Hello,

We equip ride halls and vehicle test centres, and we need a six-axis Stewart motion platform: a round deck on six electric legs. It will carry cabins and test rigs of up to 10 t, with their centre of mass about 1 m above the deck. We expect to sell 12 a year.

From mid-position, one axis at a time, we need ±600 mm in heave, ±850 mm in surge and sway, ±15° in roll and pitch and ±25° in yaw. Heave should reach 300 mm/s. We want 0.25 g available in any pose. The supply is 400 V three-phase, with 90 kW of installed motor power. If power or control fails, the deck must stop and stay where it is, and a leg that runs to its end at full speed must not break anything.

The platform stands indoors on a concrete slab that takes M24 anchors. Its base must fit a 6.5 m circle, not counting the cables to the cabinet, which stands apart and is outside this order. People board from a gallery, so the deck's top must settle to 3.0 m above the floor or lower. Payload frames are up to 4.4 m across. They are fixed with M12 screws and drilled to suit your deck. The machine may weigh 6.5 t without payload. Everything travels on ordinary lorries with a 2.5 m wide bed. We plan 15,000 running hours, at about 100 mm/s mean leg speed, before a main overhaul.

The works that will build it has turning, milling, grinding, sawing, laser and plasma cutting, press brakes, welding and painting. Its regular suppliers do castings, forgings, extrusions, mouldings, gears, rolling, heat treatment and plating.

Please send us a proposal.

Kind regards

## Design

**What the legs must do**

I start with a leg's load. Payload and deck together come to about 12.3 t. With the legs at 53° to the floor, each carries 12,300 × 9.81 / 6 / 0.795 = 25 kN at mid-position. Combined moves load the legs unevenly. I estimate 52 kN in the worst pose within the working stroke, and that figure sizes the drive.

The lower joints sit on a circle of about 5.1 m and the upper ones on about 3.9 m, in close pairs. A leg is 3,417 mm long at mid-position. Two targets set the stroke: 600 mm down in heave shortens the legs to 2,962 mm, and 850 mm of sway lengthens one to 3,977 mm. I choose 1,200 mm of stroke between limit switches, from 2,887 to 4,087 mm, and 60 mm more at each end before the buffers.

**Motor, brake and screw on one line**

The motor could lie folded beside the barrel, driving by belt, which would save over half a metre of leg. But the brake sits in the motor, so a broken belt would drop that corner of the deck. In line, the brake holds the screw through a jaw coupling. The longer leg still lets the deck settle to 2,619 mm, so I can afford it.

The screw's lead settles force and speed together. A 15 kW servo gives 95 N m. With a 10 mm lead and 90% efficiency that makes 95 × 0.9 × 2π / 0.010 = 54 kN, just above the worst pose. A 20 mm lead would give 27 kN, which is too little. A 5 mm lead would stop at 167 mm/s, and 300 mm/s of heave asks for about 260 mm/s near the top. With 10 mm, 2,000 rpm gives 333 mm/s. The motor's 224 N m peak makes 127 kN, and I check the structure against that. The coupling is rated at 450 N m.

The ball screw is 63 × 10 with a 240 kN rating. At 25.2 kN and 600 rpm it lasts (240/25.2)³ million turns, or 24,000 h. A pair of 31311 taper roller bearings takes the thrust, for about 21,000 h.

The rod is 95 mm outside and 75 inside. If the whole leg were this tube, fully out at 4,147 mm, it would buckle at π² × 206,000 × 2.445 × 10⁶ / 4,147² = 289 kN, more than twice the peak force.

The barrel is cold-drawn S355 tube with a 140 mm bore. Its collars are welded on first, and honing comes afterwards, because welding pulls the bore out of round. Honing is not among the trades of the works or its regular suppliers, so a shop for it must still be found. The collars are then trued to that bore, and the bearing housing is piloted in it.

The motor's terminal box reaches 200 mm from the axis, so a closed tube round the motor would need a large window. I use a three-sided housing of 20 mm S355 bars between 30 mm end plates, open where the box stands out. At 72 legs a year, sawn bright bar and screws need no casting pattern.

**Joints that also hold back the screw**

Ball joints at both ends look simple, but then the rod could spin with the screw and the leg wouldn't extend. Universal joints hold that torque, so the rod needs no key in the barrel. The rod turns a little as the deck moves, which shifts the nut by up to 0.9 mm, and the controller has to correct that.

Each joint is a cross of case-hardened 16MnCr5 with a pressed-in pin. The pin runs in needle bearings in a fork milled from C45. The cross's long shaft runs in two 22207 spherical roller bearings, which forgive bending and cheeks bored apart. At the motor's peak each sees 127/2 = 64 kN, against 85 kN static rating. A crash onto the lower buffer, at an estimated 166 kN, uses up nearly all of that with 83 kN.

Below, both legs of a corner share one pedestal. It leans inward by 28°, into the plane of the two legs, so the lower joints work about their middle. The outer cheek comes off, so that the legs can be craned in from outside.

**A deck and a base that fit the lorry**

A plain 20 mm plate of 4.88 m diameter would weigh 2.9 t and still be limp. I take a lattice of S355 tube, 480 mm deep at the middle. A 4.88 m circle must be split. Two halves would fit the lorry, but a straight cut through the middle of one joist field runs into an upper joint block on the far side. Three sectors avoid all the blocks, and each is 2.44 m wide. Bolts and dowels close the seams, and no weld crosses them.

The top has no diagonals, so side load bends the main beams and cross ties. Toward the rim the main beams are therefore solid 50 × 100 bar, and the long ties solid 30 mm square. Tubes and bars are sawn and welded in a jig. Thirty pads plus three at the middle take the payload's M12 screws, level with the rim. People boarding would cross open bays 2.6 m up, so light walkable panels must close them and the edge needs a railing with a gate toward the gallery. Panels laid on the beams have only 10 mm of height under a payload frame, and free edges of up to 600 mm along the rim. Their thickness and the ledges there have to be worked out, and so do the railing's posts. The gate's place depends on where the buyer's gallery stands. Each 100 kg of these adds 0.4 kN to the worst leg.

The base is bolted too. Three welded corner frames, each with four M24 anchor places, are joined by 80 mm square tubes up to 4.6 m long.

**Stopping without power**

The motor brake holds 140 N m. The highest leg load, about 55 kN on a buffer, asks for 55,000 × 0.010 / 2π = 88 N m. A tripped switch leaves 60 mm, and I estimate 40 to 55 mm for a stop on the brake alone. Beyond that, polyurethane sleeves catch the piston. The lower one can take about 4.9 kJ (726 cm³ at 6.7 J/cm³).

**Cables, assembly and service**

Each motor has a power cable and an encoder cable. They loop at the housing's top, fall to the floor and end in a keyed plug per leg. The two switches of a leg feed into the encoder connector. The base has its own earth screw.

The base is levelled and anchored first, then the pedestals go on. Legs arrive complete and stand on props while cheeks, bearings and covers close round their crosses. The upper blocks follow, then the bolted-up deck. Thrust washers are ground to suit each joint.

Changing a motor is slow. It ends 8 mm above the bottom plate, so the deck must be propped and ten screws undone to part the leg's foot before the motor can come down. Parted from its foot and brake, the leg could swing or slide out along its rod, so three adjustable steel props and a 1 t sling come with the machine. The payload comes off first. The props stand on the slab under the three solid bars of the deck's lower frame. Each is rated at 40 kN at 2.9 m, enough for the whole deck, which with panels and railing weighs about 2.7 t, or 27 kN. The sling holds the loose part of the leg, about 320 kg. The ball nut is greased with its leg parked 500 mm in from mid-position.

**Against the brief**

- Payload of 10 t: to be tested in the worst pose. Rated force is 54 kN against an estimated 52, which is a thin margin. Panels, railing and the ties' added weight come on top: 400 kg of them would bring the 52 to 53.6 and use the margin up. The 127 kN peak still moves the deck, so the test must show, with this weight on, that the motors don't overheat. The payload must be spread over all pads. On the three middle pads alone I estimate 170 MPa and 8 mm of sag, safe at rest but not for endless cycling.
- Travel between the switches: met, with 707 mm down and 806 up, 980 mm in any level direction, 20° in roll and pitch, and 31° in yaw.
- Heave speed: met, 386 mm/s at the top of travel, where it is lowest.
- 0.25 g in any pose: to be tested. I estimate 0.3 g in the worst one.
- Supply: met, 6 × 15 = 90 kW at 400 V.
- Stop and hold: the brake's torque is sufficient; stopping distance and buffers are to be tested with the added 400 kg on. In a crash that weight would take the last of the swing bearings' static rating, so larger bearings or a longer buffer have to be worked out before release, and the bearings are to be checked for dents after the test.
- Settled deck: met, 2,619 mm at the lower switches.
- Boarding from the gallery: missed. Nobody may board before the bays are closed and the edge has its railing and gate.
- Base circle: met, 5.82 m over the corners.
- M24 anchors: the base has twelve places with 26 mm holes. The pull on them in the worst pose isn't shown. I have to work it out before release and ask the buyer what the slab can hold.
- Payload frame of 4.4 m: met. It fits on the 4.88 m deck, and the six outermost pads lie on a 4.15 m circle, 125 mm inside the edge of a round frame. Nearer the rim, on a 4.57 m circle, the frame would need lugs to reach them.
- Mass: the parts as drawn add up to about 5.8 t, and to 6.2 with 400 kg of panels, railing and added tie weight, still inside 6.5; to be weighed.
- Lorry width: met, 2.44 m.
- 15,000 h: not yet shown for screws and thrust bearings (with the added 400 kg the bearings last about 19,000 h at the steady mid-position load, but 15,000 h allow a mean load only 7% higher, so the mean over real moves has to be worked out), to be tested for the joints' bearings, and missed for the long ties. The worst of them sees an estimated 75 MPa range at 0.3 g sideways. With ground weld toes (class 90) that gives 2 million × (90/75)³ = 3.5 million cycles. One such swing every 15 s would use them up in 14,600 h, so those welds go on the inspection list. The long ties need a heavier section, to be worked out with the whole top, as stiffer ties draw more load.

**Still open**

- Not yet in the model that follows: panels, railing, heavier ties, larger swing bearings or a longer buffer, and the props and sling for service.
- Not yet settled: the pull on the anchors, the legs' mean load over real moves, and a shop for the honing.
- All of these hold up its release.

design.py (build123d, millimetres) builds the pieces and their assembly, and ends with product, the parts list, where each made piece names the folder of its shop programs. Its other words: bodies: what moves as one, the first standing still; joins: how the copies of a body hold; joints: a tree, each at 0 in the pose drawn; stops: copies that meet at the end of a range; loops: pins that close a linkage; couples: gears, screws, belts and cables; cables: drawn only; order: each copy with the way it comes from, and how far; show: about six seconds of the product at work; carries: the load of its use; yearly: how many are made in a year; spec: the ratings, loads, sizes and flows of such a product; drives: what moves each axis; tools: tool points with their payload; tolerances: datums, sizes and fits that matter, by piece. Part 1 of 4:

FILE: design.py
"""Six-axis electric motion platform for 10 t: bolted base, six in-line servo cylinders, round lattice deck."""
from math import asin, atan, cos, degrees, hypot, radians, sin, sqrt, tan
from typing import NamedTuple

from build123d import *


# ---------------------------------------------------------------- axes
CORNERS = (-30, 90, 210)  # bearings of the pedestals; the upper blocks stand 60 degrees further on
SIDES = (-1, 1)
LOWER_R, LOWER_HALF, LOWER_Z = 2535, 155, 305  # lower joint centres: radius, half spacing of a pair, height
UPPER_R, UPPER_HALF, UPPER_Z = 1960, 120, 3020
LEAN = 28  # the pedestal leans inward, into the plane of its two legs

# ---------------------------------------------------------------- screws: class 12.9, set with thread locker
PITCH = {6: 1, 8: 1.25, 10: 1.5, 12: 1.75, 16: 2, 20: 2.5}
CORE = {6: 5, 8: 6.8, 10: 8.5, 12: 10.2, 16: 14, 20: 17.5}
CLEARANCE = {6: 6.6, 8: 9, 10: 11, 12: 13.5, 16: 17.5, 20: 22}
COUNTERBORE = {8: 14.5, 10: 17.5, 12: 20, 16: 26}
HEAD = {6: 10, 8: 13, 10: 16, 12: 18, 16: 24, 20: 30}  # ISO 4762
DOWEL_D, DOWEL_L, DOWEL_TIGHT, DOWEL_PLAY, LEAD_IN = 16, 32, -0.02, 0.03, 1  # ISO 2338 m6; both pieces are reamed through one jig
KEY = {6: 5, 8: 6, 10: 8, 12: 10, 16: 14, 20: 17}
UP, DOWN = (0, 0, 1), (0, 0, -1)
ON_BASE = (Align.CENTER, Align.CENTER, Align.MIN)
HANGING = (Align.CENTER, Align.CENTER, Align.MAX)


class Bore(NamedTuple):
    """A drilled hole. tap: its thread, or 0; sink: diameter and depth of its counterbore."""
    at: tuple
    along: tuple
    d: float
    depth: float
    through: bool = True
    tap: float = 0
    pitch: float = 0
    sink: tuple = (0, 0)
    reamed: bool = False


def clear(m, at, along, depth, sunk=False):
    return Bore(at, along, CLEARANCE[m], depth, sink=(COUNTERBORE[m], m + 1) if sunk else (0, 0))


def thread(m, at, along, depth, through=False):
    return Bore(at, along, CORE[m], depth, through, m, PITCH[m])


def dowel(at, along, play=DOWEL_TIGHT, through=0):
    """A dowel is tight in one piece and has play in the other. through: the thickness of a piece that the hole passes."""
    return Bore(at, along, DOWEL_D + play, through or DOWEL_L / 2 + 2, bool(through), reamed=True)


def run_out(bore):
    """How far the tapping drill goes on under a blind thread."""
    return 3 * bore.pitch * (not bore.through)


def drill(bores):
    """Cuts the holes out of the part that is being built."""
    for bore in bores:
        with Locations(Plane(bore.at, z_dir=bore.along)):
            for d, depth in ((bore.tap, bore.depth), (bore.d, bore.depth + run_out(bore)), bore.sink):
                if d:
                    Cylinder(d / 2, depth, align=ON_BASE, mode=Mode.SUBTRACT)


def rims(piece, d, where):
    """The round edges of diameter d whose centres lie where asked."""
    return [e for e in piece.edges().filter_by(GeomType.CIRCLE) if abs(2 * e.radius - d) < 0.01 and where(e.arc_center)]


def lead_in(piece, d, where):
    chamfer(rims(piece, d, where), LEAD_IN)


def seats(bores):
    """Where the screws of these holes bear."""
    return [Plane(Vector(b.at) + Vector(b.along) * b.sink[1], z_dir=-Vector(b.along)).location for b in bores]


def polar(r, angle):
    return r * cos(radians(angle)), r * sin(radians(angle))


def circle(pcd, count, first=0):
    return [polar(pcd / 2, first + 360 * k / count) for k in range(count)]


# ---------------------------------------------------------------- sawn stock
class Section(NamedTuple):
    """Box section, or flat bar if it has no wall."""
    w: float
    h: float
    wall: float = 0
    r: float = 0


class Length(NamedTuple):
    """Stock along X from 0 to length. start, end: mitre and bevel of the cuts."""
    section: Section
    length: float
    start: tuple = (0, 0)
    end: tuple = (0, 0)


def sawn(stock):
    section, spare = stock.section, 3 * max(stock.section[:2])
    with BuildPart() as bar:
        with BuildSketch(Plane.YZ.offset(-spare)):
            if section.wall:
                RectangleRounded(section.w, section.h, section.r)
                RectangleRounded(section.w - 2 * section.wall, section.h - 2 * section.wall, section.r - section.wall, mode=Mode.SUBTRACT)
            else:
                Rectangle(section.w, section.h)
        extrude(amount=stock.length + 2 * spare)
        for x, (mitre, bevel), keep in ((0, stock.start, Keep.TOP), (stock.length, stock.end, Keep.BOTTOM)):
            split(bisect_by=Plane((x, 0, 0), z_dir=(1, -tan(radians(mitre)), -tan(radians(bevel)))), keep=keep)
    return bar.part


def drilled(stock, bores):
    blank = sawn(stock)
    with BuildPart() as bar:
        add(blank)
        drill(bores)
    return bar.part


def mitred(section, length, angle):
    return Length(section, length, (angle, 0), (-angle, 0))


# ---------------------------------------------------------------- turned outlines
def chamfered(points):
    """Points (diameter, z) or (diameter, z, chamfer) as a plain list of (radius, z)."""
    corners, out = [Vector(p[0] / 2, p[1]) for p in points], []
    for k, p in enumerate(points):
        ways = [corners[(k + step) % len(points)] - corners[k] for step in (-1, 1)]
        out += [corners[k] + way.normalized() * p[2] for way in ways] if len(p) > 2 else [corners[k]]
    return [(v.X, v.Y) for v in out]


def half_section(points):
    with BuildSketch(Plane.XZ) as half:
        Polygon(*chamfered(points), align=None)
    return half.sketch


def sleeve(inside, outside, length, chamfer=0.5):
    """Half section of a plain ring: up the outside, down the bore."""
    return [(outside, 0, chamfer), (outside, length, chamfer), (inside, length, chamfer), (inside, 0, chamfer)]


def turned(points, bores=()):
    with BuildPart() as piece:
        revolve(half_section(points), Axis.Z)
        drill(bores)
    return piece.part


def grooved(points, grooves, bores=()):
    """A turned piece with grooves (root diameter, lower flank, width) round its outside."""
    with BuildPart() as piece:
        revolve(half_section(points), Axis.Z)
        with BuildSketch(Plane.XZ):
            for root, z, width in grooves:
                with Locations((root / 2, z)):
                    Rectangle(10, width, align=Align.MIN)
        revolve(axis=Axis.Z, mode=Mode.SUBTRACT)
        drill(bores)
    return piece.part


def ring(inside, outside, length):
    with BuildPart() as piece:
        with BuildSketch():
            Circle(outside / 2)
            Circle(inside / 2, mode=Mode.SUBTRACT)
        extrude(amount=length)
    return piece.part


# ================================================================ base
BEAM = Section(80, 80, 5, 8)
OUTER_AT, INNER_AT, BRACE_AT = 1770, 1345, 720  # centre lines, from the middle of the base
END_AT, CROSS_AT = 2840, 2440  # the short beams across each corner
JOINT_GAP = 1  # between tubes that are bolted, not welded
CORNER_T, CORNER_EDGE, CORNER_FRONT, CORNER_INSET = 19.05, 1925, 2835, 10
BEARER_AT = 120
ANCHOR_D, ANCHORS = 26, [(2560, 330), (2700, 330)]  # for M24 foundation bolts
ANCHOR_BOSS = (ANCHOR_D, 50, BEAM.h)  # bore, outside, length: carries the bolt's clamp down to the floor
LEVELLERS = [(2630, 390), (2770, 290), (2770, 370)]  # M16 threads for levelling screws
END_VENT_D, END_VENT_AT, END_VENT_HALF = 18, 2856, 200
SIDE_HOLE_D, SIDE_HOLE_Z, BRACE_SIDE_HOLE, INNER_SIDE_HOLE = 25, 48, 950, 1980  # through both walls, from the middle of the beam
EARTH_PLACE, EARTH_BEARING, LUG_T, LUG_L = (2620, 450), 60, 2, 32  # the base's own earth screw
SPLICE_FROM, SPLICE_BAR = 1838, Length(Section(60, 25), 162)
SPLICE_SCREWS = [(x, 16 * s) for x in (1860, 1900) for s in SIDES]
CORNER_SCREWS = (1946, 1978)
PLUG = Section(60, 60)
PLUG_LENGTH, PLUG_SCREWS = 130, [(x, 16 * s) for x in (70, 110) for s in SIDES]
NODE = Length(Section(25, BEAM.h), 280)  # two braces end on it, and the side beam is bolted to it
BRACE_SCREWS, BRACE_ROWS = [41 * k for k in range(-2, 3)], (18, 62)
NODE_SCREWS, NODE_ROW = (88, 114), 42  # into the plugs
BEAM_SLEEVE = (11, 18, BEAM.w - BEAM.wall)  # bore, outside, length: keeps a through bolt from crushing the tube


def across(at, side):
    """Half the length of a line across a corner, at that radius, up to a line along the side."""
    return (side - at * cos(radians(60))) / sin(radians(60))


def along_side(at, side):
    """The same meeting point, from the middle of the side."""
    return at * sin(radians(60)) - across(at, side) * cos(radians(60))


def on_corner(s, side):
    """A point given along and across a side, as radius and offset at the corner."""
    return s * sin(radians(60)) + side * cos(radians(60)), side * sin(radians(60)) - s * cos(radians(60))


# each beam's y points to the middle of the base
NODE_FACE = INNER_AT - BEAM.w / 2 - NODE.section.w
OUTER_BEAM = mitred(BEAM, 2 * (along_side(END_AT, OUTER_AT) - JOINT_GAP), 30)
INNER_BEAM = mitred(BEAM, 2 * (along_side(CROSS_AT, INNER_AT) - JOINT_GAP), 30)
END_BEAM = mitred(BEAM, 2 * across(END_AT, OUTER_AT), 30)
CROSS_BEAM = mitred(BEAM, 2 * across(CROSS_AT, INNER_AT), 30)
BRACE = mitred(BEAM, 2 * across(BRACE_AT, NODE_FACE), -30)
LINK = Length(BEAM, OUTER_AT - INNER_AT - BEAM.w - 2 * JOINT_GAP)
BEARER = Length(BEAM, END_AT - CROSS_AT - BEAM.w)
BEAM_ROOF = BEAM.h / 2 - BEAM.wall
BRACE_FOOT = along_side(BRACE_AT, NODE_FACE)


def sleeve_holes(bores, spacer, wall):
    """The near wall is opened for the sleeve, which bears on the inside of the far one."""
    return [bore._replace(d=spacer[1] + 0.5, depth=wall) for bore in bores]


def splice_holes(beam):
    return [clear(10, (beam.length / 2 + s * x, y, BEAM.h / 2), DOWN, BEAM.wall) for s in SIDES for x, y in SPLICE_SCREWS]


def side_holes(beam, half):
    return [Bore((beam.length / 2 + s * half, -BEAM.w / 2, SIDE_HOLE_Z - BEAM.h / 2), (0, 1, 0), SIDE_HOLE_D, BEAM.w) for s in SIDES]


def beam_holes(beam):
    return splice_holes(beam) + [clear(12, (beam.length / 2 + s * x, 0, BEAM.h / 2), DOWN, BEAM.wall) for s in SIDES for x in CORNER_SCREWS]


BRACE_BOLT_HOLES = [clear(10, (INNER_BEAM.length / 2 + x, -BEAM.w / 2, z - BEAM.h / 2), (0, 1, 0), BEAM.w) for x in BRACE_SCREWS for z in BRACE_ROWS]
OUTER_HOLES = beam_holes(OUTER_BEAM)
INNER_HOLES = beam_holes(INNER_BEAM) + BRACE_BOLT_HOLES + sleeve_holes(BRACE_BOLT_HOLES, BEAM_SLEEVE, BEAM.wall) + side_holes(INNER_BEAM, INNER_SIDE_HOLE)
PLUG_SCREW_HOLES = [clear(10, (end + s * x, y, BEAM.h / 2), DOWN, BEAM.wall) for end, s in ((0, 1), (BRACE.length, -1)) for x, y in PLUG_SCREWS]
BRACE_HOLES = PLUG_SCREW_HOLES + side_holes(BRACE, BRACE_SIDE_HOLE)
NODE_THREADS = [thread(10, (NODE.length / 2 + x, -NODE.section.w / 2, z - BEAM.h / 2), (0, 1, 0), NODE.section.w, True) for x in BRACE_SCREWS for z in BRACE_ROWS]
NODE_HOLES = [clear(10, (NODE.length / 2 + s * x, -NODE.section.w / 2, NODE_ROW - BEAM.h / 2), (0, 1, 0), NODE.section.w, True) for s in SIDES for x in NODE_SCREWS]
END_VENTS = [Bore((END_BEAM.length / 2 + s * END_VENT_HALF, END_AT - END_VENT_AT, BEAM.h / 2), DOWN, END_VENT_D, BEAM.wall) for s in SIDES]
SPLICE_HOLES = [thread(m, (x - SPLICE_FROM, y, SPLICE_BAR.section.h / 2), DOWN, SPLICE_BAR.section.h, True)
                for m, x, y in [(10, *p) for p in SPLICE_SCREWS] + [(12, x, 0) for x in CORNER_SCREWS]]


def brace_plug(hand):
    return Length(PLUG, PLUG_LENGTH, (-30 * hand, 0))


def plug_holes(hand):
    """Four threads for the brace's roof, two in the slanted end for the screws through the node."""
    middle, into = BEAM.h / 2 + BEAM_ROOF - PLUG.h / 2, (cos(radians(30)), hand * sin(radians(30)), 0)
    ends = [thread(10, ((x - BRACE_FOOT) * into[1] * hand, -(x - BRACE_FOOT) * into[0] * hand, NODE_ROW - middle), into, 20) for x in NODE_SCREWS]
    return [thread(10, (x, y, PLUG.h / 2), DOWN, 22) for x, y in PLUG_SCREWS] + ends


FOOT_FROM, FOOT_TO, FOOT_W, FOOT_T = 2400, 2800, 480, 35
FOOT_BOLTS = [(r, 217 * s) for r in (2540, 2625, 2710) for s in SIDES]
FOOT_DOWELS, FOOT_Z = [(2760 - LOWER_R, t) for r, t in FOOT_BOLTS[:2]], BEAM.h + CORNER_T
CORNER_HALF = [(CROSS_AT - BEAM.w / 2, across(CROSS_AT - BEAM.w / 2, INNER_AT - BEAM.w / 2)), on_corner(CORNER_EDGE, INNER_AT - BEAM.w / 2),
               on_corner(CORNER_EDGE, OUTER_AT + BEAM.w / 2 - CORNER_INSET), (CORNER_FRONT, across(CORNER_FRONT, OUTER_AT + BEAM.w / 2 - CORNER_INSET))]
CORNER_OUTLINE = [(r - LOWER_R, -t) for r, t in CORNER_HALF] + [(r - LOWER_R, t) for r, t in CORNER_HALF[::-1]]
ANCHOR_PLACES = [(r - LOWER_R, s * t) for r, t in ANCHORS for s in SIDES]
CORNER_BOLT_HOLES = [clear(12, (r - LOWER_R, s * t, CORNER_T), DOWN, CORNER_T) for s in SIDES for side in (INNER_AT, OUTER_AT) for r, t in (on_corner(x, side) for x in CORNER_SCREWS)]
CORNER_DOWELS = [dowel((x, y, CORNER_T), DOWN, through=CORNER_T) for x, y in FOOT_DOWELS]
EARTH_HOLE = [thread(8, (EARTH_PLACE[0] - LOWER_R, EARTH_PLACE[1], CORNER_T), DOWN, 12)]
CORNER_HOLES = CORNER_BOLT_HOLES + CORNER_DOWELS + EARTH_HOLE + [thread(16, (r - LOWER_R, t, CORNER_T), DOWN, CORNER_T, True) for r, t in FOOT_BOLTS]
CORNER_HOLES += [thread(16, (r - LOWER_R, s * t, CORNER_T), DOWN, CORNER_T, True) for r, t in LEVELLERS for s in SIDES]


def make_outer_beam():
    return drilled(OUTER_BEAM, OUTER_HOLES)


def make_inner_beam():
    return drilled(INNER_BEAM, INNER_HOLES)


def make_brace():
    return drilled(BRACE, BRACE_HOLES)


def make_brace_node():
    return drilled(NODE, NODE_THREADS + NODE_HOLES)


def make_beam_sleeve():
    return ring(*BEAM_SLEEVE)


def make_splice_bar():
    return drilled(SPLICE_BAR, SPLICE_HOLES)


def make_left_brace_plug():
    return drilled(brace_plug(1), plug_holes(1))


def make_right_brace_plug():
    return drilled(brace_plug(-1), plug_holes(-1))


def make_end_beam():
    return drilled(END_BEAM, END_VENTS)


def make_cross_beam():
    return sawn(CROSS_BEAM)


def make_corner_link():
    return sawn(LINK)


def make_bearer():
    return sawn(BEARER)


def make_anchor_boss():
    return ring(*ANCHOR_BOSS)


def make_corner_plate():
    with BuildPart() as plate:
        with BuildSketch():
            Polygon(*CORNER_OUTLINE, align=None)
            with Locations(ANCHOR_PLACES):
                Circle(ANCHOR_D / 2, mode=Mode.SUBTRACT)
        extrude(amount=CORNER_T)
        drill(CORNER_HOLES)
    return plate.part


# ================================================================ universal joints
JOURNAL, NEEDLE_D, NEEDLE_W = 45, 55, 30  # needle bearing NK 45/30
RUNNING, PRESSED, SPIGOT_PLAY = 0.04, 0.03, 0.02  # the spigots between motor and screw are H7/j6: their axes stand under 0.08 apart at the worst
# Spherical roller bearing 22207 E: it follows the bending shaft, and cheeks that are bored apart. C 88 kN and C0 85 kN, against 13 kN at rest and 64 kN at the motor's peak.
# Its inner ring is tight between shoulder and circlip. Its outer ring floats clear of the seat's floor, so that the washers take the end thrust.
SWING_JOURNAL, SWING_D, SWING_W, SWING_CORNER, SWING_RIB, SWING_RACE, CAGE_INSET = 35, 72, 23, 1.1, 44.5, 66, 1.5
SWING_SHAFT, SWING_SEAT, SWING_DEPTH, SWING_CLEAR = SWING_JOURNAL + 0.015, SWING_D + 0.015, 32, 1  # m5 and H7
CLIP_ROOT, CLIP_D, CLIP_T, CLIP_GROOVE, CLIP_GAP = 33, 41, 1.5, 1.6, 4  # circlip DIN 471
NEEDLE_SEAT = NEEDLE_D - PRESSED  # N7
PIN_SEAT, PIN_STOP_D, PIN_STOP_L = 46.5, 45.2, 4  # the pin is pressed up to a step in the hub
WASHER_T, WASHER_D, WASHER_BORE, JOURNAL_FILLET, LAND_FILLET = 1.9, 68, 47.5, 1, 0.5
FLOAT = 0.1  # end play at each thrust washer
WASHER_BAND = 0.02  # plus or minus: the thrust washers serve as shims, and are ground to suit the measured gap of their joint
CHEEK_T, CHEEK_GAP, CHEEK_CHAMFER, CHEEK_OPENING = 40, 220, 28, 48
CHEEK_REACH, UPPER_REACH = 55, 48  # from a swing axis to the edge of its cheek
FORK_R, FORK_W, FORK_GAP, FORK_FILLET = 47.5, 122, 60, 10  # a needle bearing that is pressed flush ends 1 short of its washer
LOWER_FORK_H, UPPER_FORK_H, NECK_D, NECK_H = 110, 140, 140, 22
FORK_FLANGE_W, FORK_FLANGE_T = 134, 20  # at the rod end of an upper fork
LOWER_FLOOR, UPPER_FLOOR, UPPER_BEVEL = 72, 88, 10  # floors of the forks, and the upper cheeks' inner edge: an upper fork can tilt 45 degrees, and the strokes ask 42
PILOT_D, PILOT_H, NECK_BORE = 80, 4, 30
FORK_BOLTS = [(22 * a, 17 * b) for a in SIDES for b in SIDES]
HUB_D, HUB_L, SHAFT_D = 80, 72, 55
HUB_W = FORK_GAP - 2 * (WASHER_T + FLOAT)
CAP_D, CAP_T, CAP_SCREWS = 90, 6.35, circle(76, 4, 45)
SWING_PCD, BLOCK_CAP_D, BLOCK_CAP_TURN = 84, 94, 22.5  # a block cap is turned, so that its threads keep off the edges of the cheek
COVER_L, COVER_H, COVER_T, COVER_CHAMFER = 410, 106, 7.94, 28
COVER_SCREWS = [(s * LOWER_HALF + x, y) for s in SIDES for x, y in circle(SWING_PCD, 6)]


CROSS_SHOULDER, CROSS_TIP = CHEEK_GAP / 2 - WASHER_T - FLOAT, CHEEK_GAP / 2 + CHEEK_T - 1
JOURNAL_ROOT = CHEEK_GAP / 2 + CHEEK_T - SWING_DEPTH + SWING_CLEAR
CLIP_AT = JOURNAL_ROOT + SWING_W
CROSS_HALF = [(HUB_D, HUB_L / 2 - 8), (HUB_D - 16, HUB_L / 2), (SHAFT_D, HUB_L / 2 + 8), (SHAFT_D, CROSS_SHOULDER, 0.5), (PIN_SEAT, CROSS_SHOULDER), (PIN_SEAT, JOURNAL_ROOT, 1),
              (SWING_SHAFT, JOURNAL_ROOT), (SWING_SHAFT, CROSS_TIP, 2), (0, CROSS_TIP)]
CLIP_GROOVES = [(CLIP_ROOT, z, CLIP_GROOVE) for z in (-CLIP_AT - CLIP_GROOVE, CLIP_AT)]
GREASE_D = 5
CROSS = [(p[0], -p[1], *p[2:]) for p in CROSS_HALF[::-1]] + CROSS_HALF


def make_joint_cross():
    """The swing shaft of a joint: a hub for the pin, two shoulders, two journals."""
    blank = grooved(CROSS, CLIP_GROOVES)
    with BuildPart() as shaft:
        add(blank)
        for d, z, r in ((SWING_SHAFT, JOURNAL_ROOT, JOURNAL_FILLET), (PIN_SEAT, CROSS_SHOULDER, LAND_FILLET)):
            fillet(rims(shaft, d, lambda centre: abs(centre.Z) < z + 0.1), r)
        with Locations([(0, s * (HUB_W + HUB_D) / 2, 0) for s in SIDES]):
            Box(HUB_D, HUB_D, 2 * HUB_L, mode=Mode.SUBTRACT)
        with Locations(Plane((0, HUB_W / 2, 0), z_dir=(0, 1, 0))):
            CounterBoreHole(PIN_STOP_D / 2, PIN_SEAT / 2, HUB_W - PIN_STOP_L)
        lead_in(shaft, PIN_SEAT, lambda centre: centre.Y > 1)
    return shaft.part


PIN_TIP, PIN_SHOULDER = FORK_W / 2 - 1, HUB_W / 2 - PIN_STOP_L
PIN_LAND, PIN_WASHER_BORE = HUB_W / 2 + WASHER_T, JOURNAL + 0.5  # the seat runs on to centre one washer; the other sits on the journal
CROSS_PIN = [(0, -PIN_TIP), (JOURNAL - RUNNING, -PIN_TIP, 1.5), (JOURNAL - RUNNING, -PIN_LAND), (PIN_SEAT + PRESSED, -PIN_LAND), (PIN_SEAT + PRESSED, PIN_SHOULDER),
             (JOURNAL - RUNNING, PIN_SHOULDER), (JOURNAL - RUNNING, PIN_TIP, 1.5), (0, PIN_TIP)]  # with both caps off, it is pushed out from its thin side


def make_cross_pin():
    return turned(CROSS_PIN)


def make_thrust_washer():
    return ring(WASHER_BORE, WASHER_D, WASHER_T)


def make_pin_washer():
    return ring(PIN_WASHER_BORE, WASHER_D, WASHER_T)


def fork_bolt_holes(height, floor):
    start = floor - FORK_FILLET
    return [Bore((x, y, start), UP, CLEARANCE[12], height + PILOT_H - start, sink=(COUNTERBORE[12], FORK_FILLET + 13)) for x, y in FORK_BOLTS]


EAR_HOLES = [thread(6, (x, s * FORK_W / 2, z), (0, -s, 0), 12) for s in SIDES for x, z in CAP_SCREWS]


def fork(height, floor, flange=0):
    """The tilt axis is Y; the base, with its pilot, faces +Z."""
    with BuildPart() as piece:
        with BuildSketch(Plane.XZ):
            Circle(FORK_R)
            Rectangle(2 * FORK_R, height, align=(Align.CENTER, Align.MIN))
            Circle(NEEDLE_SEAT / 2, mode=Mode.SUBTRACT)
        extrude(amount=FORK_W / 2, both=True)
        with BuildSketch(Plane.YZ):
            RectangleRounded(FORK_GAP, 2 * floor, FORK_FILLET)
        extrude(amount=FORK_R, both=True, mode=Mode.SUBTRACT)
        with Locations((0, 0, height)):
            if flange:
                Box(2 * FORK_R, flange, FORK_FLANGE_T, align=HANGING)
            Cylinder((PILOT_D - RUNNING) / 2, PILOT_H, align=ON_BASE)
        lead_in(piece, NEEDLE_SEAT, lambda centre: abs(centre.Y) > FORK_GAP / 2 + 1)
        lead_in(piece, PILOT_D - RUNNING, lambda centre: centre.Z > height + 1)
        drill(fork_bolt_holes(height, floor) + EAR_HOLES)
    return piece.part


def make_lower_fork():
    return fork(LOWER_FORK_H, LOWER_FLOOR)


def make_upper_fork():
    return fork(UPPER_FORK_H, UPPER_FLOOR, FORK_FLANGE_W)


NECK = [(PILOT_D, PILOT_H + 1), (PILOT_D, 0, 0.5), (NECK_D, 0, 1), (NECK_D, NECK_H, 1), (PILOT_D - RUNNING, NECK_H), (PILOT_D - RUNNING, NECK_H + PILOT_H, 0.5),
        (NECK_BORE, NECK_H + PILOT_H, 0.5), (NECK_BORE, PILOT_H + 1, 0.5)]
NECK_HOLES = [clear(12, (x, y, NECK_H + PILOT_H), DOWN, NECK_H - 1) for x, y in FORK_BOLTS]


def make_neck():
    return turned(NECK, NECK_HOLES)


CAP_HOLES = [clear(6, (x, y, CAP_T), DOWN, CAP_T) for x, y in CAP_SCREWS]
BLOCK_CAP_HOLES = [clear(6, (x, y, CAP_T), DOWN, CAP_T) for x, y in circle(SWING_PCD, 4)]
CAP_NIPPLE = [thread(6, (0, 0, CAP_T), DOWN, CAP_T, True)]
COVER_HOLES = [clear(6, (x, y, COVER_T), DOWN, COVER_T) for x, y in COVER_SCREWS]
COVER_NIPPLES = [thread(6, (s * LOWER_HALF, 0, COVER_T), DOWN, COVER_T, True) for s in SIDES]


def round_cap(d, bores):
    with BuildPart() as cap:
        Cylinder(d / 2, CAP_T, align=ON_BASE)
        drill(bores + CAP_NIPPLE)
    return cap.part


def make_bearing_cap():
    return round_cap(CAP_D, CAP_HOLES)


def make_block_cap():
    return round_cap(BLOCK_CAP_D, BLOCK_CAP_HOLES)


def make_bearing_cover():
    with BuildPart() as cover:
        with BuildSketch() as outline:
            Rectangle(COVER_L, COVER_H)
            chamfer(outline.vertices(), COVER_CHAMFER)
        extrude(amount=COVER_T)
        drill(COVER_HOLES + COVER_NIPPLES)
    return cover.part


# ---------------------------------------------------------------- pedestals
PEDESTAL_W, WEB_T, WEB_TOP, WEB_AT = 410, 35, 87, (-165, 0, 165)
CHEEK_ROWS = (105, 186)  # screws of the outer cheek, below the swing axes
CHEEK_LIFT = 1.5  # the outer cheek hangs on its dowels, clear of the foot


def to_foot(u):
    """From the swing axes down the slope to the foot plate, at u outward of the joint centres."""
    return (LOWER_Z - FOOT_Z - FOOT_T + u * sin(radians(LEAN))) / cos(radians(LEAN))


def lower_cheek(side):
    """X runs down the slope from the top edge; +Z is the face that takes the cover."""
    return Length(Section(PEDESTAL_W, CHEEK_T), CHEEK_REACH + to_foot(side * (CHEEK_GAP + CHEEK_T) / 2) - CHEEK_LIFT * (side > 0), end=(0, side * LEAN))


WEB = Length(Section(WEB_T, CHEEK_GAP), to_foot(0) - WEB_TOP, end=(0, LEAN))
WEB_HOLES = [thread(10, (x - WEB_TOP, 0, CHEEK_GAP / 2), DOWN, 24) for x in CHEEK_ROWS]
WEB_DOWEL = [dowel((sum(CHEEK_ROWS) / 2 - WEB_TOP, 0, CHEEK_GAP / 2), DOWN)]
CHEEK_DOWEL_HOLES = [dowel((CHEEK_REACH + sum(CHEEK_ROWS) / 2, y, -CHEEK_T / 2), UP, DOWEL_PLAY) for y in WEB_AT]
FOOT_BOLT_HOLES = [clear(16, (r - LOWER_R, t, FOOT_T), DOWN, FOOT_T) for r, t in FOOT_BOLTS]
FOOT_HOLES = FOOT_BOLT_HOLES + [dowel((x, y, 0), UP, DOWEL_PLAY) for x, y in FOOT_DOWELS]
LOWER_SEATS = [(CHEEK_REACH, s * LOWER_HALF) for s in SIDES]
COVER_THREADS = [thread(6, (CHEEK_REACH + y, x, CHEEK_T / 2), DOWN, 14) for x, y in COVER_SCREWS]
CHEEK_BOLT_HOLES = [clear(10, (CHEEK_REACH + x, y, CHEEK_T / 2), DOWN, CHEEK_T, True) for x in CHEEK_ROWS for y in WEB_AT]


def cheek(stock, bearings, bores, bevel=0):
    """bevel: on the inner face's free edges."""
    blank = sawn(stock)
    with BuildPart() as plate:
        add(blank)
        chamfer(plate.edges().filter_by(Axis.Z).group_by(Axis.X)[0], CHEEK_CHAMFER)
        if bevel:
            chamfer(plate.faces().sort_by(Axis.Z)[0].edges().sort_by(Axis.X)[:-1], bevel)
        with Locations([(x, y, CHEEK_T / 2) for x, y in bearings]):
            CounterBoreHole(CHEEK_OPENING / 2, SWING_SEAT / 2, SWING_DEPTH)
        lead_in(plate, SWING_SEAT, lambda centre: centre.Z > 0)
        drill(bores)
    return plate.part


def make_outer_cheek():
    return cheek(lower_cheek(1), LOWER_SEATS, COVER_THREADS + CHEEK_BOLT_HOLES + CHEEK_DOWEL_HOLES)


def make_inner_cheek():
    return cheek(lower_cheek(-1), LOWER_SEATS, COVER_THREADS)


def make_pedestal_web():
    return drilled(WEB, WEB_HOLES + WEB_DOWEL)


def make_pedestal_foot():
    with BuildPart() as foot:
        with Locations(((FOOT_FROM + FOOT_TO) / 2 - LOWER_R, 0, 0)):
            Box(FOOT_TO - FOOT_FROM, FOOT_W, FOOT_T, align=ON_BASE)
        drill(FOOT_HOLES)
    return foot.part


# ---------------------------------------------------------------- upper blocks
DECK_Z = 3216  # underside of the deck's upper level
PAD_T, PAD_FROM, PAD_TO, PAD_W = 25.4, 1780, 2130, 520
BLOCK_L, BLOCK_W, BLOCK_T, UPPER_CHEEK_W = 330, 420, 40, 336
BLOCK_Z = DECK_Z - PAD_T - BLOCK_T
BLOCK_BOLTS = [(105 * a, 190 * b) for a in SIDES for b in SIDES]
UPPER_CHEEK_BOLTS, UPPER_CHEEK_DOWELS = (-120, 0, 120), (-60, 60)
UPPER_CHEEK = Length(Section(UPPER_CHEEK_W, CHEEK_T), UPPER_REACH + BLOCK_Z - UPPER_Z)
UPPER_SEATS = [(UPPER_REACH, s * UPPER_HALF) for s in SIDES]
BLOCK_WEB, BLOCK_WEB_ROWS, BLOCK_WEB_BOLTS = Length(Section(40, 120), CHEEK_GAP), (60, 100), (-55, 55)  # takes the legs' side thrust between the forks
BLOCK_WEB_TOP = BLOCK_WEB.section.h / 2
BLOCK_WEB_HOLES = [thread(16, (x, 0, BLOCK_WEB_TOP - z), (s, 0, 0), 28) for x, s in ((0, 1), (CHEEK_GAP, -1)) for z in BLOCK_WEB_ROWS]
BLOCK_WEB_HOLES += [thread(16, (CHEEK_GAP / 2 + x, 0, BLOCK_WEB_TOP), DOWN, 28) for x in BLOCK_WEB_BOLTS]
UPPER_WEB_HOLES = [clear(16, (UPPER_CHEEK.length - z, 0, CHEEK_T / 2), DOWN, CHEEK_T, True) for z in BLOCK_WEB_ROWS]
UPPER_CAP_THREADS = [thread(6, (a + x, b + y, CHEEK_T / 2), DOWN, 12) for s, (a, b) in zip(SIDES, UPPER_SEATS) for x, y in circle(SWING_PCD, 4, s * BLOCK_CAP_TURN)]
UPPER_CHEEK_THREADS = [thread(16, (UPPER_CHEEK.length, y, 0), (-1, 0, 0), 28) for y in UPPER_CHEEK_BOLTS]
BLOCK_CHEEK_HOLES = [clear(16, (s * (CHEEK_GAP + CHEEK_T) / 2, y, BLOCK_T), DOWN, BLOCK_T, True) for s in SIDES for y in UPPER_CHEEK_BOLTS]
BLOCK_CHEEK_HOLES += [clear(16, (x, 0, BLOCK_T), DOWN, BLOCK_T, True) for x in BLOCK_WEB_BOLTS]
BLOCK_BOLT_HOLES = [clear(20, (x, y, 0), UP, BLOCK_T) for x, y in BLOCK_BOLTS]
UPPER_DOWEL_HOLES = [dowel((UPPER_CHEEK.length, y, 0), (-1, 0, 0)) for y in UPPER_CHEEK_DOWELS]
DECK_DOWEL_HOLES = [dowel((0, y, BLOCK_T), DOWN) for x, y in BLOCK_BOLTS[:2]]
BLOCK_DOWEL_HOLES = DECK_DOWEL_HOLES + [dowel((-(CHEEK_GAP + CHEEK_T) / 2, y, 0), UP, DOWEL_PLAY) for y in UPPER_CHEEK_DOWELS]  # only the inner cheek is dowelled; the web spaces the outer one
CHEEK_GROOVE_W, CHEEK_GROOVE_DEPTH = 6.35, 2  # down the middle of the outer face
PAD_HOLES = [thread(20, (x, y, 0), UP, PAD_T, True) for x, y in BLOCK_BOLTS] + [dowel((0, y, 0), UP, DOWEL_PLAY, PAD_T) for x, y in BLOCK_BOLTS[:2]]


def make_upper_cheek():
    blank = cheek(UPPER_CHEEK, UPPER_SEATS, UPPER_CAP_THREADS + UPPER_WEB_HOLES + UPPER_CHEEK_THREADS + UPPER_DOWEL_HOLES, UPPER_BEVEL)
    with BuildPart() as plate:
        add(blank)
        with Locations((UPPER_CHEEK.length / 2, 0, CHEEK_T / 2)):
            Box(UPPER_CHEEK.length, CHEEK_GROOVE_W, CHEEK_GROOVE_DEPTH, align=HANGING, mode=Mode.SUBTRACT)
    return plate.part


def make_block_web():
    return drilled(BLOCK_WEB, BLOCK_WEB_HOLES)


def make_block_plate():
    with BuildPart() as plate:
        Box(BLOCK_L, BLOCK_W, BLOCK_T, align=ON_BASE)
        drill(BLOCK_CHEEK_HOLES + BLOCK_BOLT_HOLES + BLOCK_DOWEL_HOLES)
    return plate.part


def make_deck_pad():
    with BuildPart() as pad:
        with Locations(((PAD_FROM + PAD_TO) / 2 - UPPER_R, 0, 0)):
            Box(PAD_TO - PAD_FROM, PAD_W, PAD_T, align=ON_BASE)
        drill(PAD_HOLES)
    return pad.part


# ================================================================ cylinders: heights (_AT) run up the leg from the lower joint, x is its open side
HOUSING_W, HOUSING_FRONT, HOUSING_BACK, HOUSING_WALL, END_PLATE_T, WALL_L = 300, 109, -131, 20, 30, 556
BOTTOM_AT = LOWER_FORK_H + NECK_H
WALL_AT = BOTTOM_AT + END_PLATE_T
MOTOR_AT = WALL_AT + WALL_L  # the motor's flange, under the top plate
BELL_AT = MOTOR_AT + END_PLATE_T
SIDE_AT, BACK_AT = (HOUSING_W - HOUSING_WALL) / 2, HOUSING_BACK + HOUSING_WALL / 2
SIDE_W = HOUSING_FRONT - HOUSING_BACK - HOUSING_WALL
SIDE_SCREWS, BACK_SCREWS = (-81, -27, 27, 81), (-85, 85)  # in the walls' ends: along x in the sides, along y in the back
SEAM_SCREWS = [WALL_L / 2 + 78 * k for k in range(-3, 4)]
WALL_SCREWS = [(x, s * SIDE_AT) for s in SIDES for x in SIDE_SCREWS] + [(BACK_AT, y) for y in BACK_SCREWS]

# servo flange 220: pilot 200, four M12 on 235, shaft 42 with a 12 x 8 key (DIN 6885)
MOTOR_W, MOTOR_L, MOTOR_COVER_L, MOTOR_PILOT, MOTOR_PILOT_H, MOTOR_FLANGE = 220, 518, 30, 200, 4, 20
MOTOR_BOLTS, MOTOR_SEAT = circle(235, 4, 45), MOTOR_PILOT + SPIGOT_PLAY
SHAFT_END_D, SHAFT_NECK_D, SHAFT_L, KEY_W, KEY_H, KEY_L, KEY_SEAT = 42, 50, 80, 12, 8, 40, 5
BOX_W, BOX_L, BOX_H, BOX_TOP, BOX_BEVEL = 120, 135, 90, 440, 14  # terminal box
LID_H, LID_SEAM, LID_SCREW_INSET, SMALL_HEAD_D, SMALL_HEAD_H = 30, 1.5, 8, 8.5, 5  # its lid, and the screws of lid and rear cover
GLAND_PLACE, ENCODER_PLACE, SWITCH_PLUG_AT = (150, 26), (150, -30), 670
LUG_AT, LUG_Y, POCKET_L, POCKET_FROM = 510, 92, 140, 70
POWER_D, ENCODER_D, SWITCH_CABLE_D = 28, 9, 4

COUPLING_D, HUB_LENGTH, HUB_GAP, SPIDER_L, SPIDER_BORE = 95, 50, 26, 24, 46  # jaw coupling, size 42
CLAMP_RING_L, CLAMP_SCREWS, HUB_GRIP = 28, circle(72, 4, 67.5), 0.02  # four M8 from the jaws' side draw a taper ring over each hub, and close it on its shaft
MOTOR_HUB_FROM = 8  # the motor's shaft ends in the spider's bore
COUPLING_AT = MOTOR_AT + MOTOR_HUB_FROM
SCREW_AT = COUPLING_AT + HUB_LENGTH + HUB_GAP
LOCK_NUT_D, LOCK_NUT_L, LOCK_NUT_PITCH, LOCK_NUT_SLOT, LOCK_NUT_GAP, THREAD_PAST = 75, 16, 2, 7, 1.5, 4  # M55 x 2; the thread runs on under the seal sleeve
# Steep taper roller bearings 31311, face to face: C 130 kN and Y 0.7 give 21,000 h at a leg's 25.2 kN and a mean 600 rpm
# ISO 355: width 31.5, cone 29, cup 21. The pair is 58 over the cones and 63 over the cups, with its ring between them.
THRUST_BORE, THRUST_D, THRUST_W, CONE_W, CUP_W, CUP_BORE, CUP_ANGLE, CAGE_ROOM = 55, 120, 31.5, 29, 21, 86, 29, 4
# The bearings lie between two seals: one runs on the screw's thrust collar, one on a sleeve between lock nut and cones
SEAL_BORE, SEAL_D, SEAL_W, SEAL_FLOOR, SEAL_SLEEVE_L = 68, 85, 8, 2, 16
LOCK_NUT_AT = SCREW_AT + HUB_LENGTH + LOCK_NUT_GAP
THRUST_MIDDLE = LOCK_NUT_AT + LOCK_NUT_L + SEAL_SLEEVE_L + CONE_W
THRUST_AT, LIP_AT = THRUST_MIDDLE - THRUST_W, THRUST_MIDDLE + THRUST_W
LIP_T = SPACER_T = CAGE_ROOM + SEAL_W + SEAL_FLOOR  # the spacer is ground to suit, so that the tie bolts nip the outer rings by 0.03
FLOOR_AT = LIP_AT + LIP_T
DRAIN_D, DRAIN_Z = 8, 11  # from the foot of the bell to the low side of the top plate

BELL_D, BELL_L, BELL_BORE, BELL_PILOT = 200, 92, 100, 120
WINDOW, WINDOW_SEAT, WINDOW_DEPTH = (26, 28, 11), (30, 64, 11), 8  # width, length, corner radius
WINDOW_PLUG_T, WINDOW_PLAY, WINDOW_SCREWS = 3.04, 0.5, (-22, 22)  # a screwed plate keeps fingers from the coupling
TIE_BOLTS = circle(180, 6, 30)
# The barrel's collars are welded on first. The barrel is then honed from end to end and the collars are trued to its bore, which pilots the bearing housing.
HOUSING_AT, HOUSING_FLANGE = BELL_AT + BELL_L, 8
COLLAR_AT, COLLAR_D, COLLAR_L, COLLAR_FLANGE, COLLAR_LEDGE = HOUSING_AT + HOUSING_FLANGE, 175, 130, 28, 6
BARREL_AT, BARREL_D, BARREL_BORE, BARREL_L = COLLAR_AT + COLLAR_LEDGE, 160, 140, 1733
BARREL_SEAT, SOCKET_PLAY, SOCKET_L, TOP_COLLAR_L = 159.4, 0.1, 12, 42  # the collars' seats are ground true to the bore
TOP_COLLAR_AT = BARREL_AT + BARREL_L - SOCKET_L
HEAD_AT, HEAD_D, HEAD_T = TOP_COLLAR_AT + TOP_COLLAR_L, 180, 18
HEAD_SEAT, HEAD_SPIGOT = 146, 25  # wider than the bore of the barrel, whose end holds up the flange of the head buffer
HEAD_SCREWS = circle(162, 8, 22.5)
ROD_D, ROD_BORE, ROD_L, ROD_END_T, ROD_END_SPIGOT = 95, 75, 1455, 15, 27
ROD_END_D = ROD_D - 1  # bush and wiper pass over it
BUSH_D, BUSH_L, BUSH_TOP, WIPER_D, WIPER_L, GREASE_ROOM_D = 110, 42, 5, 105, 7, 100  # a ring of grease lies between bush and wiper
BUSH_PRESS, BUSH_PLAY = 0.1, 0.3  # the press and the rod's chrome take 0.15 of the play
O_RING_BORE, O_RING_CORD, O_RING_ROOT, O_RING_BELOW, O_RING_GROOVE = 140, 3.5, 140.4, 12, 4.8  # squeezed 20%
# Crash sleeves of polyurethane, 70 Shore D, round the nut's nose and the piston's neck; squeezed by 32% it takes 6.7 J a cm3. A leg at top speed holds 1.45 kJ.
# Below, with the worst pose's 55 kN working on, it stops in 38 mm at 166 kN; the sleeve takes 4.9 kJ in 45 mm, and nothing is solid before 50.
# Above, with 13 kN pulling, it stops in 23 mm at 134 kN; the sleeve takes 2.3 kJ in 27 mm, and nothing is solid before 29.
BUFFER_L, BUFFER_BORE, BUFFER_GRIP = 140, 114, 0.2
HEAD_BUFFER_L, HEAD_BUFFER_BORE, HEAD_BUFFER_PLAY = 84, 120, 0.5

# High-load ball screw 63 x 10, 15 loaded turns of 7.1 balls: Ca 240 kN gives 24,000 h at a leg's 25.2 kN and a mean 600 rpm
SCREW_D, LEAD, SCREW_THREAD_TO, TIP_D, TIP_L = 63, 10, 2556, 40, 20
NUT_D, NUT_L, NUT_NOSE, NUT_FLANGE_D, NUT_FLANGE_T, NUT_FLATS = 95, 190, 100, 130, 20, 100  # the nose lies below the flange
NUT_BOLTS = [polar(57, side + a) for side in (0, 180) for a in (-45, -15, 15, 45)]
PISTON_D, PISTON_L, PISTON_SHOULDER, PISTON_NECK_D, PISTON_SOCKET, STOP_RING_T = 139, 89, 54, 108, 6, 14
BAND_W, BAND_BORE, BAND_PLACES, GUIDE_PLAY = 15, 137, (4, 35), 0.1
# With the leg parked and braked, a nipple in the barrel feeds the nut through a groove between the bands
PARKED, NUT_GREASE_Z, GREASE_GROOVE_ROOT, GREASE_GROOVE_W = -500, 27, 135, 8
VENT_D, VENT_AT, CROSS_VENT_D, CROSS_VENT_Z = 10, 60, 6, 76  # air passes the piston beside the nut's flats, and into the hollow rod
SLIDER_PLAY, TIP_WASHER = 0.5, (17, 50, 3)
SWITCH_THREAD, SWITCH_REACH = (12, 1), 60  # the switches trip 60 before the buffers, the drive latches the trip, and a stop on the brake alone takes 40 to 55

LOWER_JOINTS = [Vector(LOWER_R, s * LOWER_HALF, LOWER_Z).rotate(Axis.Z, c) for c in CORNERS for s in SIDES]
UPPER_JOINTS = [Vector(UPPER_R, -s * UPPER_HALF, UPPER_Z).rotate(Axis.Z, c + 60 * s) for c in CORNERS for s in SIDES]
LEG_L = (UPPER_JOINTS[0] - LOWER_JOINTS[0]).length
ROD_AT = LEG_L - UPPER_FORK_H - ROD_END_T - ROD_L
PISTON_AT = ROD_AT + PISTON_SOCKET - PISTON_L
NUT_AT = PISTON_AT - NUT_FLANGE_T
LOW_STOP, HIGH_STOP = FLOOR_AT + BUFFER_L, HEAD_AT - HEAD_SPIGOT - HEAD_BUFFER_L
TRAVEL = [LOW_STOP - (NUT_AT - STOP_RING_T), HIGH_STOP - (PISTON_AT + PISTON_SHOULDER)]  # 1,320 from buffer to buffer, 1,200 between the switches

# ---------------------------------------------------------------- motor housing
BOTTOM_WALL_HOLES = [clear(8, (x, y, 0), UP, END_PLATE_T, True) for x, y in WALL_SCREWS]
BOTTOM_FORK_HOLES = [thread(12, (x, y, PILOT_H + 1), UP, END_PLATE_T - PILOT_H - 1, True) for x, y in FORK_BOLTS]
TOP_WALL_HOLES = [clear(8, (x, y, END_PLATE_T), DOWN, END_PLATE_T, True) for x, y in WALL_SCREWS]
TOP_TIE_HOLES = [clear(10, (x, y, MOTOR_PILOT_H + 1), UP, END_PLATE_T - MOTOR_PILOT_H - 1, True) for x, y in TIE_BOLTS]
TOP_MOTOR_HOLES = [thread(12, (x, y, 0), UP, END_PLATE_T, True) for x, y in MOTOR_BOLTS]
STRAP_HOLE = [thread(6, (HOUSING_FRONT, 0, END_PLATE_T / 2), (-1, 0, 0), 11)]
DRAIN_HOLE = [Bore((HOUSING_BACK, 0, DRAIN_Z), (1, 0, 0), DRAIN_D, -HOUSING_BACK - BELL_PILOT / 2 + 1)]
SIDE_MIDDLE = HOUSING_FRONT - SIDE_W / 2
SIDE_PLATE = Length(Section(SIDE_W, HOUSING_WALL), WALL_L)
BACK_PLATE = Length(Section(HOUSING_W, HOUSING_WALL), WALL_L)


def end_threads(places):
    return [thread(8, (x, y, 0), (way, 0, 0), 18) for x, way in ((0, 1), (WALL_L, -1)) for y in places]


SIDE_HOLES = end_threads([x - SIDE_MIDDLE for x in SIDE_SCREWS]) + [thread(8, (x, -SIDE_W / 2, 0), (0, 1, 0), 18) for x in SEAM_SCREWS]
SEAM_HOLES = [clear(8, (x, s * SIDE_AT, HOUSING_WALL / 2), DOWN, HOUSING_WALL, True) for s in SIDES for x in SEAM_SCREWS]
BACK_END_HOLES = end_threads(BACK_SCREWS)


def end_plate(recesses, bores):
    with BuildPart() as plate:
        with Locations(((HOUSING_FRONT + HOUSING_BACK) / 2, 0, 0)):
            Box(HOUSING_FRONT - HOUSING_BACK, HOUSING_W, END_PLATE_T, align=ON_BASE)
        for d, depth in recesses:
            Cylinder(d / 2, depth, align=ON_BASE, mode=Mode.SUBTRACT)
            lead_in(plate, d, lambda centre: not 1 < centre.Z < END_PLATE_T - 1)
        drill(bores)
    return plate.part


def make_bottom_plate():
    return end_plate([(PILOT_D, PILOT_H + 1)], BOTTOM_WALL_HOLES + BOTTOM_FORK_HOLES)


def make_top_plate():
    return end_plate([(MOTOR_SEAT, MOTOR_PILOT_H + 1), (BELL_PILOT, END_PLATE_T)], TOP_WALL_HOLES + TOP_TIE_HOLES + TOP_MOTOR_HOLES + STRAP_HOLE + DRAIN_HOLE)


def make_side_plate():
    return drilled(SIDE_PLATE, SIDE_HOLES)


def make_back_plate():
    return drilled(BACK_PLATE, SEAM_HOLES + BACK_END_HOLES)


# ---------------------------------------------------------------- bell, barrel and head
BELL_TOP = THRUST_AT - SPACER_T - BELL_AT  # its spigot bears the thrust bearings' outer rings, through the spacer
LOWER_SPIGOT, UPPER_SPIGOT = BELL_PILOT - SPIGOT_PLAY, THRUST_D - SPIGOT_PLAY
BELL = [(LOWER_SPIGOT, -PILOT_H, 0.5), (LOWER_SPIGOT, 0), (BELL_D, 0, 1), (BELL_D, BELL_L, 1), (UPPER_SPIGOT, BELL_L),
        (UPPER_SPIGOT, BELL_TOP, 1), (BELL_BORE, BELL_TOP, 0.5), (BELL_BORE, -PILOT_H, 0.5)]
BELL_HOLES = [clear(10, (x, y, 0), UP, BELL_L) for x, y in TIE_BOLTS]
WINDOW_STEPS = ((WINDOW_SEAT, WINDOW_DEPTH), (WINDOW, (BELL_D - BELL_BORE) / 2 + 4))
WINDOW_THREADS = [thread(6, (BELL_D / 2 - WINDOW_DEPTH, 0, BELL_L / 2 + z), (-1, 0, 0), 11) for z in WINDOW_SCREWS]

WINDOW_PLUG = (WINDOW_SEAT[0] - 2 * WINDOW_PLAY, WINDOW_SEAT[1] - 2 * WINDOW_PLAY, WINDOW_SEAT[2])
WINDOW_PLUG_HOLES = [clear(6, (0, y, WINDOW_PLUG_T), DOWN, WINDOW_PLUG_T) for y in WINDOW_SCREWS]


def make_bell():
    with BuildPart() as bell:
        revolve(half_section(BELL), Axis.Z)
        for outline, depth in WINDOW_STEPS:
            with BuildSketch(Plane.YZ.offset(BELL_D / 2)):
                with Locations((0, BELL_L / 2)):
                    RectangleRounded(*outline)
            extrude(amount=-depth, mode=Mode.SUBTRACT)
        drill(BELL_HOLES + WINDOW_THREADS)
    return bell.part


def make_window_plug():
    with BuildPart() as plug:
        with BuildSketch():
            RectangleRounded(*WINDOW_PLUG)
        extrude(amount=WINDOW_PLUG_T)
        drill(WINDOW_PLUG_HOLES)
    return plug.part


def inward(d, angle, z):
    """Mouth and direction of a radial hole in a round piece."""
    return (*polar(d / 2, angle), z), (*polar(-1, angle), 0)


LIP, PILOT_PLAY = LIP_AT - HOUSING_AT, 0.07  # f7 in the honed H8 bore
BORE_PILOT, PILOT_RELIEF = BARREL_BORE - PILOT_PLAY, BARREL_BORE - 1  # the pilot ends well short of the collar's weld
BEARING_HOUSING = [(BELL_D, 0, 1), (BELL_D, HOUSING_FLANGE, 1), (BORE_PILOT, HOUSING_FLANGE), (BORE_PILOT, LIP - 10), (PILOT_RELIEF, LIP - 8), (PILOT_RELIEF, LIP + LIP_T, 1),
                   (SEAL_BORE + 3, LIP + LIP_T, 0.5), (SEAL_BORE + 3, LIP + CAGE_ROOM + SEAL_W), (SEAL_D, LIP + CAGE_ROOM + SEAL_W), (SEAL_D, LIP + CAGE_ROOM, 0.5),
                   (BELL_BORE, LIP + CAGE_ROOM), (BELL_BORE, LIP), (THRUST_D, LIP), (THRUST_D, 0, 1)]
HOUSING_HOLES = [clear(10, (x, y, 0), UP, HOUSING_FLANGE) for x, y in TIE_BOLTS]
THRUST_GREASE_SIDES = (90, 270)  # in at the nipple and out at the relief valve: through collar, barrel and housing, in between the two bearings
HOUSING_GREASE_WAYS = [Bore(*inward(BARREL_BORE, side, THRUST_MIDDLE - HOUSING_AT), GREASE_D, (BARREL_BORE - THRUST_D) / 2 + 1) for side in THRUST_GREASE_SIDES]
SPACER_D, SPACER_BORE = THRUST_D - RUNNING, LOCK_NUT_D + 3
BEARING_SPACER = [(SPACER_D, 0, 1), (SPACER_D, SPACER_T, 1), (BELL_BORE, SPACER_T, 0.5), (BELL_BORE, SPACER_T - CAGE_ROOM), (SEAL_D, SPACER_T - CAGE_ROOM, 0.5),
                  (SEAL_D, SEAL_FLOOR), (SPACER_BORE, SEAL_FLOOR), (SPACER_BORE, 0, 0.5)]
SEAL_SLEEVE = sleeve(THRUST_BORE + RUNNING, SEAL_BORE, SEAL_SLEEVE_L, 1)


def make_bearing_housing():
    return turned(BEARING_HOUSING, HOUSING_HOLES + HOUSING_GREASE_WAYS)


def make_bearing_spacer():
    return turned(BEARING_SPACER)


def make_seal_sleeve():
    return turned(SEAL_SLEEVE)


SOCKET_D = BARREL_SEAT + SOCKET_PLAY
FOOT_COLLAR = [(BELL_D, 0, 1), (BELL_D, COLLAR_FLANGE, 2), (COLLAR_D, COLLAR_FLANGE), (COLLAR_D, COLLAR_L, 1), (SOCKET_D, COLLAR_L, 1), (SOCKET_D, COLLAR_LEDGE),
               (BARREL_BORE + 1, COLLAR_LEDGE, 0.5), (BARREL_BORE + 1, 0, 1)]
TIE_THREADS = [thread(10, (x, y, 0), UP, 18.5) for x, y in TIE_BOLTS]
THRUST_PORTS = [thread(6, *inward(COLLAR_D, side, THRUST_MIDDLE - COLLAR_AT), (COLLAR_D - BARREL_D) / 2 + 1, True) for side in THRUST_GREASE_SIDES]


def make_foot_collar():
    return turned(FOOT_COLLAR, TIE_THREADS + THRUST_PORTS)


THROUGH_BARREL = (BARREL_D - BARREL_BORE) / 2 + 1
HONED_L = 1680  # as far as the guide bands go; above it the bore is relieved under the seam, and leads them in
MOUTH_D = BARREL_BORE + 0.3
BARREL_MOUTH = [(MOUTH_D, BARREL_L), (MOUTH_D, HONED_L + 3), (BARREL_BORE, HONED_L)]
BARREL_SEATS = ((0, COLLAR_L - COLLAR_LEDGE + 1), (BARREL_L - SOCKET_L - 1, BARREL_L))
BARREL = [(BARREL_SEAT, 0), (BARREL_SEAT, BARREL_SEATS[0][1]), (BARREL_D, BARREL_SEATS[0][1]), (BARREL_D, BARREL_SEATS[1][0]), (BARREL_SEAT, BARREL_SEATS[1][0]),
          (BARREL_SEAT, BARREL_L), *BARREL_MOUTH, (BARREL_BORE, 0)]


def wall_thread(z, angle):
    d, pitch = SWITCH_THREAD
    return Bore(*inward(BARREL_D, angle, z - BARREL_AT), d - pitch, THROUGH_BARREL, True, d, pitch)


SWITCH_HOLES = [wall_thread(LOW_STOP + SWITCH_REACH, -30), wall_thread(HIGH_STOP - SWITCH_REACH, 30)]
BREATHER_HOLES = [wall_thread(LOW_STOP + SWITCH_THREAD[0], 180)]
NUT_NIPPLE = [thread(6, *inward(BARREL_D, 0, round(PISTON_AT + NUT_GREASE_Z + PARKED) - BARREL_AT), THROUGH_BARREL, True)]
BARREL_HOLES = SWITCH_HOLES + BREATHER_HOLES + NUT_NIPPLE + [Bore(*inward(BARREL_D, side, THRUST_MIDDLE - BARREL_AT), GREASE_D, THROUGH_BARREL) for side in THRUST_GREASE_SIDES]


def make_barrel():
    return turned(BARREL, BARREL_HOLES)


TOP_COLLAR = [(HEAD_D, 0, 1), (HEAD_D, TOP_COLLAR_L, 0.5), (HEAD_SEAT, TOP_COLLAR_L, 1), (HEAD_SEAT, SOCKET_L), (SOCKET_D, SOCKET_L), (SOCKET_D, 0, 0.5)]
TOP_COLLAR_HOLES = [thread(8, (x, y, TOP_COLLAR_L), DOWN, 18) for x, y in HEAD_SCREWS]


def make_top_collar():
    return turned(TOP_COLLAR, TOP_COLLAR_HOLES)


HEAD_PILOT = HEAD_SEAT - PILOT_PLAY
HEAD_OUTLINE = [(HEAD_PILOT, -HEAD_SPIGOT, 0.5), (HEAD_PILOT, 0), (HEAD_D, 0, 0.5), (HEAD_D, HEAD_T, 1), (WIPER_D, HEAD_T, 0.5), (WIPER_D, HEAD_T - WIPER_L),
                (GREASE_ROOM_D, HEAD_T - WIPER_L), (GREASE_ROOM_D, BUSH_TOP), (BUSH_D, BUSH_TOP), (BUSH_D, -HEAD_SPIGOT, 0.5)]
HEAD_NIPPLE = [thread(6, *inward(HEAD_D, 0, (BUSH_TOP + HEAD_T - WIPER_L) / 2), 8)]
HEAD_GREASE_WAY = [Bore(*HEAD_NIPPLE[0][:2], GREASE_D - 0.5, (HEAD_D - GREASE_ROOM_D) / 2 + 1)]
HEAD_GROOVES = [(O_RING_ROOT, -O_RING_BELOW - O_RING_GROOVE / 2, O_RING_GROOVE)]
HEAD_HOLES = [clear(8, (x, y, HEAD_T), DOWN, HEAD_T, True) for x, y in HEAD_SCREWS]


def make_barrel_head():
    return grooved(HEAD_OUTLINE, HEAD_GROOVES, HEAD_HOLES + HEAD_NIPPLE + HEAD_GREASE_WAY)


BUSH = sleeve(ROD_D + BUSH_PLAY, BUSH_D + BUSH_PRESS, BUSH_L, 1)


def make_rod_bush():
    return turned(BUSH)


BUFFER = sleeve(BUFFER_BORE, BARREL_BORE + BUFFER_GRIP, BUFFER_L, 1)  # it stands on the bearing housing
BUFFER_NECK = BARREL_AT + BARREL_L - HIGH_STOP  # the flange above it is shut in between the barrel's end and the head
